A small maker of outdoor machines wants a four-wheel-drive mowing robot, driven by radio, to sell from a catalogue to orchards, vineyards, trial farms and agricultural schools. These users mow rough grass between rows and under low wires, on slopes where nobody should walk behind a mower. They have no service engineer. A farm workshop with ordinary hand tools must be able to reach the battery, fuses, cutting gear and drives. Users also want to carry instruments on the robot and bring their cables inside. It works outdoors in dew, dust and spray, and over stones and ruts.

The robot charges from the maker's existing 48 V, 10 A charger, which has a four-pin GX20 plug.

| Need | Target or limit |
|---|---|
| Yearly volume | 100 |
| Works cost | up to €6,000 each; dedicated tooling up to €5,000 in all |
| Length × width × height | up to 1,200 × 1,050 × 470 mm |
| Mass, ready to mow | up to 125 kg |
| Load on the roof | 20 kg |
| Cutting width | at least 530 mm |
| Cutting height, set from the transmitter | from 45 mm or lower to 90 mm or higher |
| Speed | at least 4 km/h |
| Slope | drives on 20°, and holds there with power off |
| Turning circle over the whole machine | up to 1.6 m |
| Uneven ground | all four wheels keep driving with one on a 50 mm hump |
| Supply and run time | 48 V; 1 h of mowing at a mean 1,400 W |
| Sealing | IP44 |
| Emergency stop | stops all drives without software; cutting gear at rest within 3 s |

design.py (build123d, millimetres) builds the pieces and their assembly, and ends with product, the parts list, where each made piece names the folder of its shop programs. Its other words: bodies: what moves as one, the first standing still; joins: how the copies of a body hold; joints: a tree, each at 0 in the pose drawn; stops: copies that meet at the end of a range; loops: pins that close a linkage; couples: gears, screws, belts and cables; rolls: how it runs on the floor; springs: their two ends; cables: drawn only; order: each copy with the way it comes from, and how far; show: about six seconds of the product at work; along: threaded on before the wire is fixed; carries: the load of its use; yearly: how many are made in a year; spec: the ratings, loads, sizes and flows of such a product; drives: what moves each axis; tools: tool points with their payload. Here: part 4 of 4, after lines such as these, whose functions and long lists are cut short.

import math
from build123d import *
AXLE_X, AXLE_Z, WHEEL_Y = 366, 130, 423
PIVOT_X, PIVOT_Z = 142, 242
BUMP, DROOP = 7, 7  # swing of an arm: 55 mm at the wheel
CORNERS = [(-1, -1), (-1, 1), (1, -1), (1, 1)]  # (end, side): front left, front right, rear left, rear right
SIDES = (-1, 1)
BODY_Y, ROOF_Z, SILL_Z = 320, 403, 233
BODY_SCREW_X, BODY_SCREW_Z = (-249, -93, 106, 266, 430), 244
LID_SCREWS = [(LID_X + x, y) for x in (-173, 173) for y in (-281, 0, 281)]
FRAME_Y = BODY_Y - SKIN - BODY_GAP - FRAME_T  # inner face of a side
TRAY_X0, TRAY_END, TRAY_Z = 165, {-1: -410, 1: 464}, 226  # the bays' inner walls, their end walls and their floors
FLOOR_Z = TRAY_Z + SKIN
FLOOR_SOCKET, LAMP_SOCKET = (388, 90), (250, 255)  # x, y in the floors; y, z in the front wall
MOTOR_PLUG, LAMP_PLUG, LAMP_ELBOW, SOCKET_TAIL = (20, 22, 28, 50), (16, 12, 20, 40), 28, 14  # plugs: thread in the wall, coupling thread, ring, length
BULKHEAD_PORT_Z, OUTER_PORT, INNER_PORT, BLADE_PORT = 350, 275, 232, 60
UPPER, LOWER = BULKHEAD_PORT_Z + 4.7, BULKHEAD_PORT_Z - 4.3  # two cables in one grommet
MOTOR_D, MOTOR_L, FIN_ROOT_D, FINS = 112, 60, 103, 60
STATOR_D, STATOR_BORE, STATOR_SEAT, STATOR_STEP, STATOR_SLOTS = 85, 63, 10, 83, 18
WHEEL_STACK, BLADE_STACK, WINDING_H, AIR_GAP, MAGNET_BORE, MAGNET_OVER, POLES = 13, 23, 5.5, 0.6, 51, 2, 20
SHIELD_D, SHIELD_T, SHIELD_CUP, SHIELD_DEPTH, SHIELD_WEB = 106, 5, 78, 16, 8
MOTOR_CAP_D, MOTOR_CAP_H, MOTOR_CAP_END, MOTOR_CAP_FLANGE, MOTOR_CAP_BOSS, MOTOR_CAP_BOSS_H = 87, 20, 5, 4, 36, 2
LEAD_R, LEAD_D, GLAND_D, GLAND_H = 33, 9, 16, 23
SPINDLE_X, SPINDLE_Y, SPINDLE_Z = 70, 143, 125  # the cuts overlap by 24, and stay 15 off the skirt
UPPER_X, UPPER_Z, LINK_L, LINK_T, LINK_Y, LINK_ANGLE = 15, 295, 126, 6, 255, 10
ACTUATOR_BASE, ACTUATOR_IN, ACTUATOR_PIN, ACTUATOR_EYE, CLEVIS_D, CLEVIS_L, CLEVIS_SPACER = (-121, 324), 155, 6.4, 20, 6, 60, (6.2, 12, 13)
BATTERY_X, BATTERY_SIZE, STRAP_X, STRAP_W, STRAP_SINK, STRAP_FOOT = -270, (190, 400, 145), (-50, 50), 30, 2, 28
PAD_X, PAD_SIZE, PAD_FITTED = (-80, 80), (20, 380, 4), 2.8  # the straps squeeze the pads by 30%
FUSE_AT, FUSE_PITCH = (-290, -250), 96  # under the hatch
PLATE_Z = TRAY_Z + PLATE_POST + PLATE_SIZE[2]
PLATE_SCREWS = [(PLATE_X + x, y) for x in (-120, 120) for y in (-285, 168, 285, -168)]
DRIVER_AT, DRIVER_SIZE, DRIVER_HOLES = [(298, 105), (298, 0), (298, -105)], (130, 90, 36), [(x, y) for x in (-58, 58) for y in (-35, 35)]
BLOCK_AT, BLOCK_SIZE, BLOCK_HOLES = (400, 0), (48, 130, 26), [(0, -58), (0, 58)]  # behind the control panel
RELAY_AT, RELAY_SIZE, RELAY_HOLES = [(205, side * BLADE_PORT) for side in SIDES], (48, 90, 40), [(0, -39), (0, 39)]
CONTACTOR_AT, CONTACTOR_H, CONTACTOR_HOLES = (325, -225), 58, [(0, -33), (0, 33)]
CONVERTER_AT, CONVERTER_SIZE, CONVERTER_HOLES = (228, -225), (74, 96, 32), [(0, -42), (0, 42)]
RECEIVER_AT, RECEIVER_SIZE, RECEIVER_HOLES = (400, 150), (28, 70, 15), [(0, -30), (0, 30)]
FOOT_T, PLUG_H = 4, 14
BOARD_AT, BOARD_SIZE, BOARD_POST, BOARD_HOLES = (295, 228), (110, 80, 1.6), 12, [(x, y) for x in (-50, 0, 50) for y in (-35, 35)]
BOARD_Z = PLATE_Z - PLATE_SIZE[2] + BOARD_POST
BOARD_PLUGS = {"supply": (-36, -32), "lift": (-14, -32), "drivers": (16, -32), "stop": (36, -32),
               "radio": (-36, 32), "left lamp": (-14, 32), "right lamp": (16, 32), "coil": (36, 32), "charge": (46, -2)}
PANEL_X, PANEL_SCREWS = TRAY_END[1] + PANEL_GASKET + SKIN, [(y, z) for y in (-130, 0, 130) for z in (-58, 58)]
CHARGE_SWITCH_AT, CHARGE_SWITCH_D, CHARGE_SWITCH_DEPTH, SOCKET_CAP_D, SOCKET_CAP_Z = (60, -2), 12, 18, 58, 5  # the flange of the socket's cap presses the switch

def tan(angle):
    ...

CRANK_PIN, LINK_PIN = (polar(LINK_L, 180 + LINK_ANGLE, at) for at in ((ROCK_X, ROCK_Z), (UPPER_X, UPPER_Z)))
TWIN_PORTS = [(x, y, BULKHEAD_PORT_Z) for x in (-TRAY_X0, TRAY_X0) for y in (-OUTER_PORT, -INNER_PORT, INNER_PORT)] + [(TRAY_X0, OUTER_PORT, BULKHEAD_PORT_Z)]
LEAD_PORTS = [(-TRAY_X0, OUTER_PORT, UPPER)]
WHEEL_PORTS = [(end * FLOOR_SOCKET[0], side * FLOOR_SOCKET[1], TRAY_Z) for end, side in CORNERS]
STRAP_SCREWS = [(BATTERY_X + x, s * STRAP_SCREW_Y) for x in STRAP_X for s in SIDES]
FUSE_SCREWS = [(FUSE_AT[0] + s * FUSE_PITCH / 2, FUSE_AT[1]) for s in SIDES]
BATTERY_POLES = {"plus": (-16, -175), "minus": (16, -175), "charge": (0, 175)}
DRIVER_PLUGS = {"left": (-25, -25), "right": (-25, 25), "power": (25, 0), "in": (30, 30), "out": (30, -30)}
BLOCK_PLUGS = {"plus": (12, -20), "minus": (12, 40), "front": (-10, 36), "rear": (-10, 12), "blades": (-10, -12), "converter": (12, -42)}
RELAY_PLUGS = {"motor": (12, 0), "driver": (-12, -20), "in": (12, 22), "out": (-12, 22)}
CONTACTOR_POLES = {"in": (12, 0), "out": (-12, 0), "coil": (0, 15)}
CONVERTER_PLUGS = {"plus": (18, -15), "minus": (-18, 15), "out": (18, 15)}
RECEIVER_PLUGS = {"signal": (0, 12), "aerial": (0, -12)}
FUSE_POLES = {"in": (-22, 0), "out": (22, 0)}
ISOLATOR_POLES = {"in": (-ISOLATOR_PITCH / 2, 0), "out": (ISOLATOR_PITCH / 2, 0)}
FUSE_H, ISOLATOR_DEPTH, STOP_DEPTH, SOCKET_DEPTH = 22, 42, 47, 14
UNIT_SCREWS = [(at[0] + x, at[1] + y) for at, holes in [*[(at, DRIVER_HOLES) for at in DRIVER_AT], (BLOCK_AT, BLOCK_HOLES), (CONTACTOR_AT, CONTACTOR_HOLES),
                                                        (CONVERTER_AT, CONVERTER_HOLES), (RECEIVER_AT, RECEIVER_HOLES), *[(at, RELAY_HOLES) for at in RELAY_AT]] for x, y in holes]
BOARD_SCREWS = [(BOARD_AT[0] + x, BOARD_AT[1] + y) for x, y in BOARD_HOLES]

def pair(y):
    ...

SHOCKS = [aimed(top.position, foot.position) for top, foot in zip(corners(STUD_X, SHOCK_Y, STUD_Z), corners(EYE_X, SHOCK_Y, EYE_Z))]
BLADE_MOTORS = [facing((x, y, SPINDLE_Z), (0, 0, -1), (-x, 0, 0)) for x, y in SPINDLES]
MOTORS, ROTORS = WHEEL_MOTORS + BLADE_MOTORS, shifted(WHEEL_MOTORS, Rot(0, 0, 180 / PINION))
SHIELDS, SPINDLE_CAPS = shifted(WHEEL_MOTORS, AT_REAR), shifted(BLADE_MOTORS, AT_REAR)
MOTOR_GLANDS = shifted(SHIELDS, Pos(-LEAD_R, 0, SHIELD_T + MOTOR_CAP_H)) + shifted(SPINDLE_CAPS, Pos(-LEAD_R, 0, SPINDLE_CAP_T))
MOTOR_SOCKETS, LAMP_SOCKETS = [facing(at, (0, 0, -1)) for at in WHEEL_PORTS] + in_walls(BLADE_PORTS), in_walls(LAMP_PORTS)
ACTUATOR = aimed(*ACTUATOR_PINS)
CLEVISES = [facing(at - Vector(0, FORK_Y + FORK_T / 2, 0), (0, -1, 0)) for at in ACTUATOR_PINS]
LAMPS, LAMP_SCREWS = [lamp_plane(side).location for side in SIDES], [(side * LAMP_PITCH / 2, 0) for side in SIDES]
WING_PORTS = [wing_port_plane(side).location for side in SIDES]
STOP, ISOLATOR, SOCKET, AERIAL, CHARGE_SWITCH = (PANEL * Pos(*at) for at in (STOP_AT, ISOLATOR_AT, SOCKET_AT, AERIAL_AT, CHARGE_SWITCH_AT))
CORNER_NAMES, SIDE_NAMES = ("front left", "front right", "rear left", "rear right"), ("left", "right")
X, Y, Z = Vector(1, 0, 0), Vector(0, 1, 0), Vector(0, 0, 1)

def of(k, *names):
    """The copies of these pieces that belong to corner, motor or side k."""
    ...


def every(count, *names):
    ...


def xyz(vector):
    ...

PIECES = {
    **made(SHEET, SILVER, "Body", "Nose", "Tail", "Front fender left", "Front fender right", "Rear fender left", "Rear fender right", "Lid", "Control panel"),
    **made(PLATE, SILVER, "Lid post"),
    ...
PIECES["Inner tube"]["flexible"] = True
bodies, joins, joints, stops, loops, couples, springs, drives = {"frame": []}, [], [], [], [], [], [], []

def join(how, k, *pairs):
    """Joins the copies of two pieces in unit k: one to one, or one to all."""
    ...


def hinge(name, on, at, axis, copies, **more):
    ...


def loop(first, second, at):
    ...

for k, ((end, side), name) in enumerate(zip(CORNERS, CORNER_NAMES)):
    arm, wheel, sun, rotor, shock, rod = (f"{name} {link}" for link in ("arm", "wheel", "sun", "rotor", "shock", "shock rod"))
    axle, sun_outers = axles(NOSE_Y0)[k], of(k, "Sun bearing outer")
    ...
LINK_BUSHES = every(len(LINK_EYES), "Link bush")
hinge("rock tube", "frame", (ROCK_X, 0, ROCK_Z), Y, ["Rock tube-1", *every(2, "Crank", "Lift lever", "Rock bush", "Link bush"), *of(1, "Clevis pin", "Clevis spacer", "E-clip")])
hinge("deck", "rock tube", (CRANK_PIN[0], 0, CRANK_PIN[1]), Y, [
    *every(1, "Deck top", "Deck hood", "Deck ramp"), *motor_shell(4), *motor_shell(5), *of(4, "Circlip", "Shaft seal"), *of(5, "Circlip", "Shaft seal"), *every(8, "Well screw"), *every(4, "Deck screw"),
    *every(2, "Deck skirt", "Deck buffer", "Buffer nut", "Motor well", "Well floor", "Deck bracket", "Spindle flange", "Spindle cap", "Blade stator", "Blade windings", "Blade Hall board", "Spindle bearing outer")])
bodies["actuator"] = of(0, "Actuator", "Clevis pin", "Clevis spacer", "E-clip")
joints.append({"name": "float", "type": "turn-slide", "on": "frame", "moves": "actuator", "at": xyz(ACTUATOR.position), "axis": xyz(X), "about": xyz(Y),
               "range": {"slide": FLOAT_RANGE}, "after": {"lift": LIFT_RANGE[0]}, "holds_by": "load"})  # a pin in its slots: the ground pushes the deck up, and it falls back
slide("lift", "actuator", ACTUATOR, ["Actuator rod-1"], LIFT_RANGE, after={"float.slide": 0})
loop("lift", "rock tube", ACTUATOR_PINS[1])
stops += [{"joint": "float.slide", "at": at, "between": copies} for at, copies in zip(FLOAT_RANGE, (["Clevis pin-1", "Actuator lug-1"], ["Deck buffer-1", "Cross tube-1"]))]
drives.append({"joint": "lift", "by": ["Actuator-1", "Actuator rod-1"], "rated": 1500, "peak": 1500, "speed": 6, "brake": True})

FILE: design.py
for k, (side, name) in enumerate(zip(SIDES, SIDE_NAMES)):
    hinge(f"{name} link", "frame", (UPPER_X, side * LINK_Y, UPPER_Z), Y, of(k, "Upper link") + LINK_BUSHES[k + 2::2])
    loop(f"{name} link", "deck", (LINK_PIN[0], side * LINK_Y, LINK_PIN[1]))
    hinge(f"{name} blade", "deck", BLADE_MOTORS[k].position, -Z, of(k, "Spindle", "Blade rotor", "Spindle bearing inner", "Blade key", "Blade hub", "Fan", "Blade", "Disc spring")
          + of(k + 4, "Rear bearing inner", "End washer", "End screw"))
    drives.append({"joint": f"{name} blade", "by": of(k, "Blade stator", "Blade rotor"), "rated": 2.4, "peak": 4, "speed": 18000, "brake": False})  # the peak is its driver's 30 A; its relay stops it, but doesn't hold it
    join("weld", k, ("Well floor", "Motor well"), ("Link stud", "Frame side"))
    join("press", k, ("Spindle bearing inner", "Spindle"), ("Spindle bearing outer", "Spindle flange"))
    join("glue", k, ("Blade rotor", "Spindle"))
    join("glue", k, ("Well screw", "Spindle flange"), ("Rock screw", "Rock pin"), ("Link screw", "Link stud"))  # thread locker
    joins += [[screw, *of(k, "Spindle flange"), "glue"] for screw in of(k + 4, "Tie screw")]
    joins += [[screw, *of(k, seat), "glue"] for screw, seat in ((f"End screw-{k + 5}", "Spindle"), (f"Deck screw-{k + 1}", "Deck bracket"), (f"Deck screw-{k + 3}", "Deck bracket"))]
    joins += [[*of(k, "Blade stator"), *of(k + 4, "Motor housing"), "glue"], [*of(k + 4, "Rear bearing inner"), *of(k, "Spindle"), "press"],
              [*of(k, "Rock bush"), "Rock tube-1", "press"], [*of(k + 4, "Shaft seal"), *of(k, "Spindle flange"), "press"], [*of(k + 4, "Circlip"), *of(k, "Spindle flange"), "snap"]]
    joins += [[bush, *of(k, eye), "press"] for bush, eye in zip(LINK_BUSHES[k::2], ("Crank", "Upper link", "Upper link"))]
    for base, welded in (("Deck top-1", of(k, "Deck skirt", "Motor well", "Deck bracket")), ("Rock tube-1", of(k, "Crank", "Lift lever")), ("Cross tube-1", of(k, "Actuator lug")),
                         (f"Deck skirt-{k + 1}", every(1, "Deck hood", "Deck ramp")), (f"Frame side-{k + 1}", ["Battery tray-1", "Electronics tray-1", *every(2, "Cross tube")]),
                         (f"Front fender {name}-1", ["Body-1", "Nose-1"]), (f"Rear fender {name}-1", ["Body-1", "Tail-1"])):
        joins += [[base, copy, "weld"] for copy in welded]
    joins += [[*of(k, "E-clip", "Clevis pin"), "snap"], [f"Blind grommet-{k + 1}", "Body-1", "snap"], [f"Blind grommet-{k + 3}", f"Rear fender {name}-1", "snap"]]
joins += [["Body-1", copy, "weld"] for copy in ("Nose-1", "Tail-1", *every(len(LID_SCREWS), "Lid post"))]
joins += [["Deck skirt-1", "Deck skirt-2", "weld"], ["Tow lug-1", "Electronics tray-1", "weld"], ["Panel gasket-1", "Electronics tray-1", "glue"], ["Lid gasket-1", "Body-1", "glue"]]
joins.append(["Isolator knob-1", "Isolator-1", "press"])  # the knob and its shaft turn in the switch
joins.append(["Socket cap-1", "Charge socket-1", "press"])  # its thread draws it tight against the socket's rim
TRAY_NUTS, PLATE_POSTS, BOARD_POSTS = every(len(STRAP_SCREWS + FUSE_SCREWS), "Tray nut"), every(len(PLATE_SCREWS), "Plate standoff"), every(len(BOARD_SCREWS), "Board standoff")
FLOOR_SCREWS = every(len(STRAP_SCREWS), "Strap screw") + every(len(FUSE_SCREWS), "Fuse screw") + every(len(PLATE_SCREWS), "Plate screw")
joins += [[screw, nut, "glue"] for screw, nut in zip(FLOOR_SCREWS, TRAY_NUTS + PLATE_POSTS)]  # thread locker, which also seals the floors
GROMMETS = [[f"{name} grommet-{k + 1}" for name, ports in (("Twin", TWIN_PORTS), ("Lead", LEAD_PORTS)) for k, port in enumerate(ports) if port[0] == x] for x in pair(TRAY_X0)]
GROMMETS[1].append("Blind grommet-5")  # in the spare port
SEALS, PANEL_NUTS = [*every(3, "Bay seal"), "Rear bay seal-1"], every(len(PANEL_SCREWS), "Panel nut")
for sheet, how, copies in (("Battery tray-1", "press", TRAY_NUTS), ("Electronics tray-1", "press", PLATE_POSTS + PANEL_NUTS), ("Electronics plate-1", "press", BOARD_POSTS), ("Nose-1", "press", every(4, "Lamp nut")),
                           ("Battery tray-1", "snap", GROMMETS[0]), ("Electronics tray-1", "snap", GROMMETS[1]),
                           ("Battery tray-1", "glue", every(2, "Battery pad")), ("Body-1", "glue", every(2, "Side seal", "Rear side seal")),
                           ("Battery tray-1", "glue", SEALS[:2]), ("Electronics tray-1", "glue", SEALS[2:])):  # the seals are pushed on and hold mostly by their channel's grip
    joins += [[copy, sheet, how] for copy in copies]


# Order of assembly. A bearing is pressed by the ring that is being seated, with the shaft backed up from its other end;
# four M4 rods in the tie holes guide each stator down over its magnets
def put(copies, way=None, travel=None):
    copies = [copies] if isinstance(copies, str) else copies
    return {"put": copies, "from": xyz(way), "travel": travel} if way else {"put": copies}


def steered(copies, *moves):
    """Put in by several straight moves, listed from its place outward."""
    return {**put(copies), "path": [xyz(move) for move in moves]}


def group(name, *steps):
    return {"group": name, "steps": list(steps)}


def unit_putter(k):
    return lambda names, *way: put(of(k, *names.split(", ")), *way)


def corner_steps(k):
    name, out, fit = CORNER_NAMES[k], Y * CORNERS[k][1], unit_putter(k)
    radial, along_arm, up_shock = ROTORS[k].x_axis.direction, X * CORNERS[k][0], -SHOCKS[k].z_axis.direction
    sun_bearings = [list(rings) for rings in zip(of(k, "Sun bearing outer"), of(k, "Sun bearing inner"))]
    output_bearings = [list(rings) for rings in zip(of(k, "Output bearing outer"), of(k, "Output bearing inner"))]
    sleeves, bushes = of(k, "Shock sleeve"), of(k, "Pivot bush")
    return [
        group(f"{name} rotor", fit("Rotor shaft"), fit("Pinion bearing outer, Pinion bearing inner", -out, 70)),
        group(f"{name} stator", fit("Motor housing"), fit("Wheel stator, Wheel windings, Wheel Hall board", -out, 60)),
        group(f"{name} sun", fit("Sun shaft"), fit("Spur key", along_arm, 10), fit("Spur wheel", -out, 18), put(sun_bearings[0], -out, 8), put(sun_bearings[1], out, 8)),
        *[group(f"{name} planet {i + 1}", put(planet), put(bush, -out, 12)) for i, (planet, bush) in enumerate(zip(of(k, "Planet"), of(k, "Planet bush")))],
        group(f"{name} carrier", fit("Carrier"), *[put(f"@{name} planet {i + 1}", -out, 12) for i in range(3)], fit("Planet pin", -out, 20)),
        group(f"{name} output", fit("Bearing housing"), put(output_bearings[0], out, 45), fit("Inner spacer, Outer spacer", out, 32), put(output_bearings[1], out, 27),
              fit("Circlip", out, 12), fit("Shaft seal", out, 9), put(f"@{name} carrier", -out, 66)),
        group(f"{name} drive", fit("Gear case"), fit("Dowel", out, 8), put(f"@{name} rotor", -out, 22), fit("Rotor key", radial, 10), fit("Rotor hub", -out, 62),
              fit("Wheel rotor", -out, 55), fit("Rear bearing outer, Rear bearing inner", -out, 26), fit("Front O-ring", -out, 65), put(f"@{name} stator", -out, 65),
              fit("Rear O-ring", -out, 5), fit("Wave washer", -out, 20), fit("End shield", -out, 30), steered(of(k, "Brake key"), radial * 3, -out * 20),
              fit("Brake, Brake disc, Brake release", -out, 24), fit("Brake screw", -out, 42), fit("Cap O-ring", -out, 15), fit("Motor cap", -out, 18), fit("Tie screw", -out, 98), fit("Motor gland", -out, 10),
              fit("Release plug", -out, 10), put(f"@{name} sun", out, 18), fit("Ring gear", out, 20), put(f"@{name} output", out, 20), fit("Gear screw", out, 28)),
        group(f"{name} shock", fit("Shock body, Shock rod, Shock spring"), put(sleeves[0], -out, 12), put(sleeves[1], out, 12)),
        group(f"{name} arm", fit("Arm inner plate"), fit("Arm boss", out, 5), fit("Arm strip", out, 5), fit("Arm outer plate", out, 8), put(bushes[0], -out, 17), put(bushes[1], out, 17),
              put(f"@{name} shock", up_shock, 90), fit("Shock bolt", out, 57), fit("Shock nut", -out, 12), put(f"@{name} drive", -out, 95), fit("Case screw", out, 45)),
        put(f"@{name} arm", out, 160), fit("Pivot cap", out, 10), fit("Pivot screw", out, 18), fit("Stud washer", out, 20), fit("Stud screw", out, 20)]


def wheel_steps(k):
    name, out, along_arm, fit, rims = f"{CORNER_NAMES[k]} wheel", Y * CORNERS[k][1], X * CORNERS[k][0], unit_putter(k), of(k, "Rim half")
    return [steered(of(k, "Hub key"), along_arm * 3.6, out * 25),
            group(name, fit("Tyre, Inner tube"), put(rims[0], -out, 45), put(rims[1], out, 45), fit("Wheel hub", -out, 50), fit("Wheel washer", out, 45), fit("Wheel screw", out, 62), fit("Wheel nut", -out, 40)),
            put(f"@{name}", out, 60), fit("End washer", out, 48), fit("End screw", out, 62)]


def spindle_steps(k):
    name, fit, common, radial = SIDE_NAMES[k], unit_putter(k), unit_putter(k + 4), BLADE_MOTORS[k].x_axis.direction
    return [group(f"{name} spindle", fit("Spindle"), fit("Blade rotor", Z, 58), common("Rear bearing outer, Rear bearing inner", Z, 10)),
            group(f"{name} blade stator", common("Motor housing"), fit("Blade stator, Blade windings, Blade Hall board", Z, 60)),
            group(f"{name} blade motor", fit("Spindle flange"), fit("Spindle bearing outer, Spindle bearing inner", -Z, 26), common("Circlip", -Z, 12), common("Shaft seal", -Z, 9),
                  put(f"@{name} spindle", Z, 48), common("Front O-ring", Z, 66), put(f"@{name} blade stator", Z, 66), common("Rear O-ring", Z, 5),
                  common("Wave washer", Z, 5), fit("Spindle cap", Z, 10), common("Tie screw", Z, 82), common("Motor gland", Z, 10),
                  steered(of(k, "Blade key"), radial * 3.6, -Z * 30))]


def socket_steps(name, places, *parts):
    """Each part at each socket: (its name's end, 1 from outside or -1 from inside, travel)."""
    return [put(f"{name} {part}-{k + 1}", place.z_axis.direction * way, travel) for k, place in enumerate(places) for part, way, travel in parts]


def side_steps(*steps):
    """The same steps on the left and on the right: (names, 1 from outside or -1 from inside, travel)."""
    return [put(of(k, *names.split(", ")), Y * side * way, travel) for names, way, travel in steps for k, side in enumerate(SIDES)]


def shim_steps():
    """Each shim comes in between deck, arm and motor, and then goes up."""
    way_out = lambda x, side: Y * side * 160 if abs(x) < PIVOT_X else X * 150 if x > AXLE_X else -Z * 160
    return [steered(shim, -Z * 40, way_out(x, side)) for k, side in enumerate(SIDES) for shim, x in zip(of(k, "Body shim"), BODY_SCREW_X)]


ORDER = [
    group("front cross tube", put("Cross tube-1"), *side_steps(("Actuator lug", 1, FRAME_Y))),
    put("Battery tray-1"), *side_steps(("Frame side", 1, 10)), put("Electronics tray-1", Z, 100), put("@front cross tube", Z, 180), put("Cross tube-2", Z, 180),
    *[put(of(k, "Pivot pin", "Shock stud"), Y * side, 42) for k, (_, side) in enumerate(CORNERS)], *side_steps(("Link stud", -1, 10)),
    put("Tow lug-1", -Z, 20), put(TRAY_NUTS + PLATE_POSTS, -Z, 12), put(PANEL_NUTS, -X, 10), *[put(copies, X * -end, 10) for copies, end in zip(GROMMETS, SIDES)],
    *[step for name, places in (("Motor", MOTOR_SOCKETS), ("Lamp", LAMP_SOCKETS)) for step in socket_steps(name, places, ("socket", 1, 16), ("socket nut", -1, 14))],
    group("rock tube", put("Rock tube-1"), *side_steps(("Lift lever", 1, FRAME_Y), ("Crank", 1, 60), ("Link bush", -1, 8), ("Rock bush", 1, 17), ("Rock pin", 1, 20))),
    *[group(f"{name} link", put(of(k, "Upper link")), put(LINK_BUSHES[k + 2::2], Y * -SIDES[k], 8)) for k, name in enumerate(SIDE_NAMES)],
    put("@rock tube", -Z, 120), *side_steps(("Rock screw", 1, 22)), *[put(f"@{name} link", Y * -side, 10) for name, side in zip(SIDE_NAMES, SIDES)], *side_steps(("Link screw", -1, 23)),
    put(["Actuator-1", "Actuator rod-1"], Z, 80), put(every(4, "Clevis spacer"), Z, 70), put(every(2, "Clevis pin"), -Y, CLEVIS_L + 3), put(every(2, "E-clip"), CLEVISES[0].y_axis.direction, 12),
    *spindle_steps(0), *spindle_steps(1),
    group("deck", put("Deck top-1"), put("Deck skirt-1", -Z, 10), put("Deck skirt-2", -Z, 105), put("Deck hood-1", X, 10), put("Deck ramp-1", -X, 10), put(every(2, "Motor well"), Z, 64),
          put(every(2, "Well floor"), -Z, 45), put(every(2, "Deck bracket"), Z, 10), put(every(2, "Deck buffer"), Z, 14), put(every(2, "Buffer nut"), -Z, 14),
          *[put(f"@{name} blade motor", Z, 110) for name in SIDE_NAMES], put(every(8, "Well screw"), -Z, 52), put(every(2, "Blade hub"), -Z, 40), put(every(2, "Fan"), -Z, 35), put(every(2, "Blade"), -Z, 25),
          put(every(2, "Disc spring"), -Z, 10), put(of(4, "End washer") + of(5, "End washer"), -Z, 10), put(of(4, "End screw") + of(5, "End screw"), -Z, 25)),
    put("@deck", -Z, 110), *[put([f"Deck screw-{k + 1}", f"Deck screw-{k + 3}"], Y * side, 23) for k, side in enumerate(SIDES)],
    *[step for k in range(4) for step in corner_steps(k)],
    *socket_steps("Motor", MOTOR_SOCKETS, ("plug", 1, 12)),
    group("electronics", put("Electronics plate-1"), put(BOARD_POSTS, -Z, 14), put([*every(3, "Motor driver"), *every(2, "Brake relay"), "Fuse block-1", "Contactor-1", "Converter-1", "Receiver-1", "Controller board-1"], Z, 20),
          put(every(len(UNIT_SCREWS), "Unit screw") + every(len(BOARD_SCREWS), "Board screw"), Z, 80)),
    steered("@electronics", Z * 20, X * 12, Z * 160), put(every(len(PLATE_SCREWS), "Plate screw"), Z, 170), put("Main fuse-1", Z, 170), put(every(2, "Fuse screw"), Z, 170), put(every(2, "Battery pad"), Z, 170), put(SEALS, Z, 105),
    group("control panel", put("Control panel-1"), put(["Stop button-1", "Aerial-1", "Charge switch-1"], X, 20), put(["Stop nut-1", "Aerial nut-1", "Charge switch nut-1", "Isolator-1", "Charge socket-1"], -X, 30), put("Stop contacts-1", -X, 10),
          put(["Isolator nut-1", "Socket nut-1"], X, 25), put(["Isolator knob-1", "Socket cap-1"], X, 10)),
    put("Panel gasket-1", X, 10), put("@control panel", X, 55), put(every(len(PANEL_SCREWS), "Panel screw"), X, 12),
    group("body", put("Body-1"), put("Nose-1", -X, 60), put("Tail-1", -Z, 175), *[put(f"{end} fender {name}-1", Z, 60) for end in ("Front", "Rear") for name in SIDE_NAMES],
          put(every(len(LID_SCREWS), "Lid post"), Z, 8), put("Lid gasket-1", Z, 15), *side_steps(("Blind grommet", 1, 10), ("Side seal, Rear side seal", -1, 10)),
          *[put(f"Blind grommet-{k + 3}", port.z_axis.direction, 10) for k, port in enumerate(WING_PORTS)],
          *[put(of(k, *names), lamp.z_axis.direction * way, 15) for k, lamp in enumerate(LAMPS) for names, way in ((["Lamp nut"], -1), (["Lamp bezel", "Lamp lens", "Lamp diodes"], 1), (["Lamp screw"], 1))]),
    put("@body", Z, 200), *side_steps(("Body screw", 1, 12)), *shim_steps(), *[steered(of(k, "Lamp plug"), -X * 10, Y * -side * 100, -Z * 200) for k, side in enumerate(SIDES)],
    *[step for k in range(4) for step in wheel_steps(k)],
    put("Battery-1", Z, 200), put(every(2, "Battery strap"), Z, 200), put(every(4, "Strap screw"), Z, 200), put("Lid-1", Z, 15),
    put(every(len(LID_SCREWS), "Lid washer", "Lid washer lip"), Z, 15), put(every(len(LID_SCREWS), "Lid screw"), Z, 15),
]


def run(body, d, *points):
    """A cable's way on one body: straight between the points, with bends of four diameters' radius."""
    points = [Vector(p) for p in points]
    ways = [(b - a).normalized() for a, b in zip(points, points[1:])]
    marks = [(points[0], ways[0])]
    for at, before, after in zip(points[1:], ways, ways[1:]):
        back = 4 * d * tan(before.get_angle(after) / 2)
        marks += [(at - before * back, before), (at + after * back, after)]
    return [[body, xyz(at), xyz(way)] for at, way in marks + [(points[-1], ways[-1])]]


def cable(d, *points, finish="black rubber", start=()):
    return {"d": d, "finish": finish, "through": [*start, *run("frame", d, *points)]}


def over(a, b, z, *between):
    """Up from one plug to a height, across, and down to another."""
    return [a, *[(p[0], p[1], z) for p in (a, *between, b)], b]


def down(plug, z):
    return (plug[0], plug[1], z), plug


def plugs(at, z, places):
    return {name: (at[0] + x, at[1] + y, z) for name, (x, y) in places.items()}


def along(place, *zs):
    return [(place * Pos(0, 0, z)).position for z in zs]


def mark(body, at, way):
    return [body, xyz(Vector(at)), xyz(Vector(way).normalized())]


def free_lead(d, *marks):
    return {"d": d, "finish": "black rubber", "through": list(marks)}


def into_plug(k):
    return mark("frame", *along(MOTOR_SOCKETS[k], MOTOR_PLUG[3]), -MOTOR_SOCKETS[k].z_axis.direction)


SLACK_AT = (375, 140, 105)  # a wheel's lead sags, and a blade's arches: each has length to spare at the end of its travel
BLADE_ARCHES = [((40, -105, 345), (-0.1, 1, 0.2)), ((-20, 105, 362), (1, -0.4, 0))]


def wheel_lead(k):
    (end, side), arm, motor = CORNERS[k], f"{CORNER_NAMES[k]} arm", SHIELDS[k] * Pos(-LEAD_R, 0, 0)
    on_arm = run(arm, LEAD_D, *along(motor, STATOR_SEAT + WHEEL_STACK + WINDING_H + 1.2 - MOTOR_L, SHIELD_T + MOTOR_CAP_H + GLAND_H + 2))
    return free_lead(LEAD_D, *on_arm, mark(arm, (end * SLACK_AT[0], side * SLACK_AT[1], SLACK_AT[2]), (0, -side, 0)), into_plug(k))


def blade_lead(k):
    x, y, top = MOTOR_GLANDS[k + 4].position
    on_deck = run("deck", LEAD_D, (x, y, SPINDLE_Z + STATOR_SEAT + BLADE_STACK + WINDING_H + 1.2), (x, y, top + GLAND_H + 2))
    return free_lead(LEAD_D, *on_deck, mark("frame", *BLADE_ARCHES[k]), into_plug(k + 4))


def lamp_lead(k):
    back, elbow = along(LAMPS[k], 0, -32), (LAMP_SOCKETS[k] * Pos(LAMP_ELBOW, 0, LAMP_PLUG[3] - LAMP_PLUG[2] / 2)).position
    return cable(4, *back, (back[1].X, back[1].Y, 335), *down(tuple(elbow), 335))


def wheel_feed(k, z, *points):
    """From a floor socket up to a height, and on to its driver."""
    return cable(LEAD_D, *along(MOTOR_SOCKETS[k], -SOCKET_TAIL), (*WHEEL_PORTS[k][:2], z), *points)


def lamp_feed(k, *points):
    tail, bend = along(LAMP_SOCKETS[k], -SOCKET_TAIL, -SOCKET_TAIL - 20)
    return cable(4, tail, bend, (bend.X, SIDES[k] * OUTER_PORT, UPPER), *points)


POLE_Z, RED = FLOOR_Z + PAD_FITTED + BATTERY_SIZE[2] + PLUG_H / 2, "red rubber"

battery = {name: (BATTERY_X + x, y + math.copysign(9, y), POLE_Z) for name, (x, y) in BATTERY_POLES.items()}
fuse = plugs(FUSE_AT, FLOOR_Z + FUSE_H + PLUG_H, FUSE_POLES)
isolator = {name: tuple((ISOLATOR * Pos(*at, -ISOLATOR_DEPTH)).position) for name, at in ISOLATOR_POLES.items()}
charge, switch = (tuple((place * Pos(0, y, -depth)).position) for place, y, depth in ((SOCKET, 3, SOCKET_DEPTH), (CHARGE_SWITCH, 0, CHARGE_SWITCH_DEPTH)))
stop, aerial = tuple((STOP * Pos(5, -19, 7 - STOP_DEPTH)).position), tuple((AERIAL * Pos(0, 0, -12)).position)
contactor = plugs(CONTACTOR_AT, PLATE_Z + CONTACTOR_H + PLUG_H, CONTACTOR_POLES)
block, converter, receiver = (plugs(at, PLATE_Z + size[2] + PLUG_H, places) for at, size, places in (
    (BLOCK_AT, BLOCK_SIZE, BLOCK_PLUGS), (CONVERTER_AT, CONVERTER_SIZE, CONVERTER_PLUGS), (RECEIVER_AT, RECEIVER_SIZE, RECEIVER_PLUGS)))
front, rear, blades = (plugs(at, PLATE_Z + DRIVER_SIZE[2] + PLUG_H, DRIVER_PLUGS) for at in DRIVER_AT)
relays = [plugs(at, PLATE_Z + RELAY_SIZE[2] + PLUG_H, RELAY_PLUGS) for at in RELAY_AT]
board = plugs(BOARD_AT, BOARD_Z + BOARD_SIZE[2], BOARD_PLUGS)
actuator_gland = (ACTUATOR * Pos(-34, 0, 4)).position

# Supply rails
#   48 V: battery > main fuse (125 A) > isolator > contactor > fuse block (50 A for each pair of wheels, 70 A for the blades) > three dual drivers.
#     All drives draw 63 A at their rating and 118 A at their peak, 58 A of it the blades. Single cores of 16 mm2 in silicone, feeds of 2 x 6 mm2.
#   24 V, 5 A: converter, fed ahead of the contactor > controller board > two lamps, and through the stop button: lift actuator (1.5 A), four brakes (1.5 A), three coils (0.3 A).
#   5 V, 1 A and 3.3 V: regulators on the board > radio receiver, CAN transceiver, microcontroller, tilt sensor, the actuator's potentiometer.
# Loads
#   Front wheels, rear wheels and blades: one dual driver each (2 x 30 A). A motor's 9 mm lead holds three phases of 2.5 mm2, five Hall wires, the thermistor pair and a wheel's brake pair.
#   Drivers: one chain from the board carries CAN and the switched brake pair. A driver lowers its current when a motor's thermistor is hot.
#   Blades: each motor's phases run through a brake relay, whose coil lies beside the contactor's. With no current in it, whatever the cause, it takes the motor off its driver
#     and puts it on its resistors: 26 A at first, and the blade's 210 J are gone in under 2 s.
#   Stop button: one contact opens the 24 V of coils, brakes and lift, the other the coils' return, so it stops every drive without software.
#   Charging: the pack's port lets no current out. The coils' return also runs through the charge switch, which only the socket's cap holds shut,
#     so the coils have no current when a plug goes in. The socket's other two contacts are free.
#   Motors and lamps unplug outside the bays, so the body lifts off with nothing on it but the lamps; the panel's leads let it be drawn 80 back and hung aside.
#   On the board each lead has a plug of its own series or pin count; only the two lamps' are alike, and they may be swapped.
#   Leads end in keyed plugs, or in ring terminals under boots, and are tied down beside each grommet; boots and ties aren't drawn
CABLES = [
    cable(8, battery["plus"], (battery["plus"][0], FUSE_AT[1], POLE_Z), *down(fuse["in"], 310), finish=RED),
    cable(8, fuse["out"], (fuse["out"][0], -OUTER_PORT, LOWER), (390, -OUTER_PORT, LOWER), (390, *isolator["in"][1:]), isolator["in"], finish=RED),
    cable(8, isolator["out"], (340, *isolator["out"][1:]), *down(contactor["in"], 347), finish=RED),
    cable(8, *over(contactor["out"], block["plus"], 372), finish=RED),
    cable(8, battery["minus"], (battery["minus"][0], -INNER_PORT, POLE_Z), (-200, -INNER_PORT, UPPER), (205, -INNER_PORT, UPPER), (225, -170, 378), *down(block["minus"], 378)),
    *[cable(8, *over(block[name], driver["power"], 322)) for name, driver in (("front", front), ("rear", rear), ("blades", blades))],
    cable(4, (contactor["in"][0], contactor["in"][1] - 5, contactor["in"][2] - 6), (contactor["in"][0], -255, 303), *down(converter["plus"], 303), finish=RED),
    cable(4, *over(block["converter"], converter["minus"], 301, (block["converter"][0], -170), (235, -170))),
    cable(5, *over(converter["out"], board["supply"], 309, (246, 150))),
    cable(6, charge, (426, *charge[1:]), (426, INNER_PORT, UPPER), (-200, INNER_PORT, UPPER), (BATTERY_X, INNER_PORT, POLE_Z), battery["charge"]),
    cable(3, switch, (434, *switch[1:]), (434, board["charge"][1], 310), *down(board["charge"], 310)),
    *map(wheel_lead, range(4)), *map(blade_lead, range(2)), *map(lamp_lead, range(2)),
    wheel_feed(0, LOWER, (-FLOOR_SOCKET[0], -INNER_PORT, LOWER), (front["left"][0], -INNER_PORT, LOWER), (front["left"][0], -157, 365), *down(front["left"], 365)),
    wheel_feed(1, LOWER, (-FLOOR_SOCKET[0], INNER_PORT, LOWER), (front["right"][0], INNER_PORT, LOWER), *down(front["right"], LOWER)),
    wheel_feed(2, 352, *down(rear["left"], 352)), wheel_feed(3, 352, *down(rear["right"], 352)),
    *[cable(LEAD_D, *along(place, -SOCKET_TAIL), *down(relay["motor"], BULKHEAD_PORT_Z)) for place, relay in zip(MOTOR_SOCKETS[4:], relays)],
    *[cable(LEAD_D, *over(relay["driver"], blades[name], 329)) for name, relay in zip(SIDE_NAMES, relays)],
    lamp_feed(0, (290, -OUTER_PORT, UPPER), (290, -200, 389), *down(board["left lamp"], 389)),
    lamp_feed(1, (260, OUTER_PORT, UPPER), *down(board["right lamp"], UPPER)),
    cable(5, (-110, 170, 372), (-110, OUTER_PORT - 18, 372), (-30, OUTER_PORT, LOWER), (240, OUTER_PORT, LOWER), *down(board["lift"], 320), start=[mark("actuator", actuator_gland, -ACTUATOR.z_axis.direction)]),
    cable(5, *over(board["drivers"], front["in"], 312)), cable(5, *over(front["out"], rear["in"], 312)), cable(5, *over(rear["out"], blades["in"], 312)),
    cable(4, *over(board["coil"], relays[1]["in"], 318, (300, 215), (235, 215))), cable(4, *over(relays[1]["out"], relays[0]["in"], 309, (178, 50), (178, 0))),
    cable(4, *over(relays[0]["out"], contactor["coil"], 340, (178, -100), (215, -190))),
    cable(5, *down(board["stop"], 292)[::-1], (stop[0], board["stop"][1], 292), (*stop[:2], 292), stop),
    cable(4, *over(board["radio"], receiver["signal"], 284, (285, 243), (375, 243))),
    cable(3, *down(receiver["aerial"], 320)[::-1], (412, aerial[1], 320), (412, *aerial[1:]), aerial),
]


MOWING_LIFT = -32


def mowing(stretch, bump=None):
    """A stretch of the pass: the wheels roll on, the blades spin, and an axle or the deck may ride over a bump."""
    arms = {f"{name} arm": BUMP - 1 if name.split()[0] == bump else 0 for name in CORNER_NAMES}
    return {"move": {"roll": 200 * stretch, **{f"{name} blade": 720 * stretch for name in SIDE_NAMES}, **arms, "lift": MOWING_LIFT, "float.slide": 26 if bump == "deck" else 0},
            "seconds": 0.7, "steady": True}


product = {
    "name": "Four-wheel-drive mowing robot",
    "yearly": 100,
    "pieces": PIECES,
    "bodies": bodies,
    "joins": joins,
    "joints": joints,
    "stops": stops,
    "loops": loops,
    "couples": couples,
    "springs": springs,
    "drives": drives,
    "tools": [{"on": "Body-1", "at": [100, 0, ROOF_Z], "payload_kg": 20}],
    "carries": [{"on": ["Body-1"], "newtons": 200}],
    "rolls": {"along": [-1, 0, 0], "wheels": [[f"{name} wheel", *of(k, "Tyre")] for k, name in enumerate(CORNER_NAMES)]},
    "cables": CABLES,
    "order": ORDER,
    "show": [{"light": True, "seconds": 0.3}, {"move": {"lift": MOWING_LIFT, "float.slide": 0}, "seconds": 1.2}, mowing(1), mowing(2, "front"), mowing(3, "deck"), mowing(4, "rear"), mowing(5), {"move": {"lift": 0, "float.slide": 0}, "seconds": 1}],
    "spec": {"size": [1070, 950, 424], "grams": 102000,
             "volts": 48, "watts": 1400, "run_hours": 1, "ip": 44},  # the mean of a mowing pass; with every drive at its rating it takes 3000 W, for half an hour
}
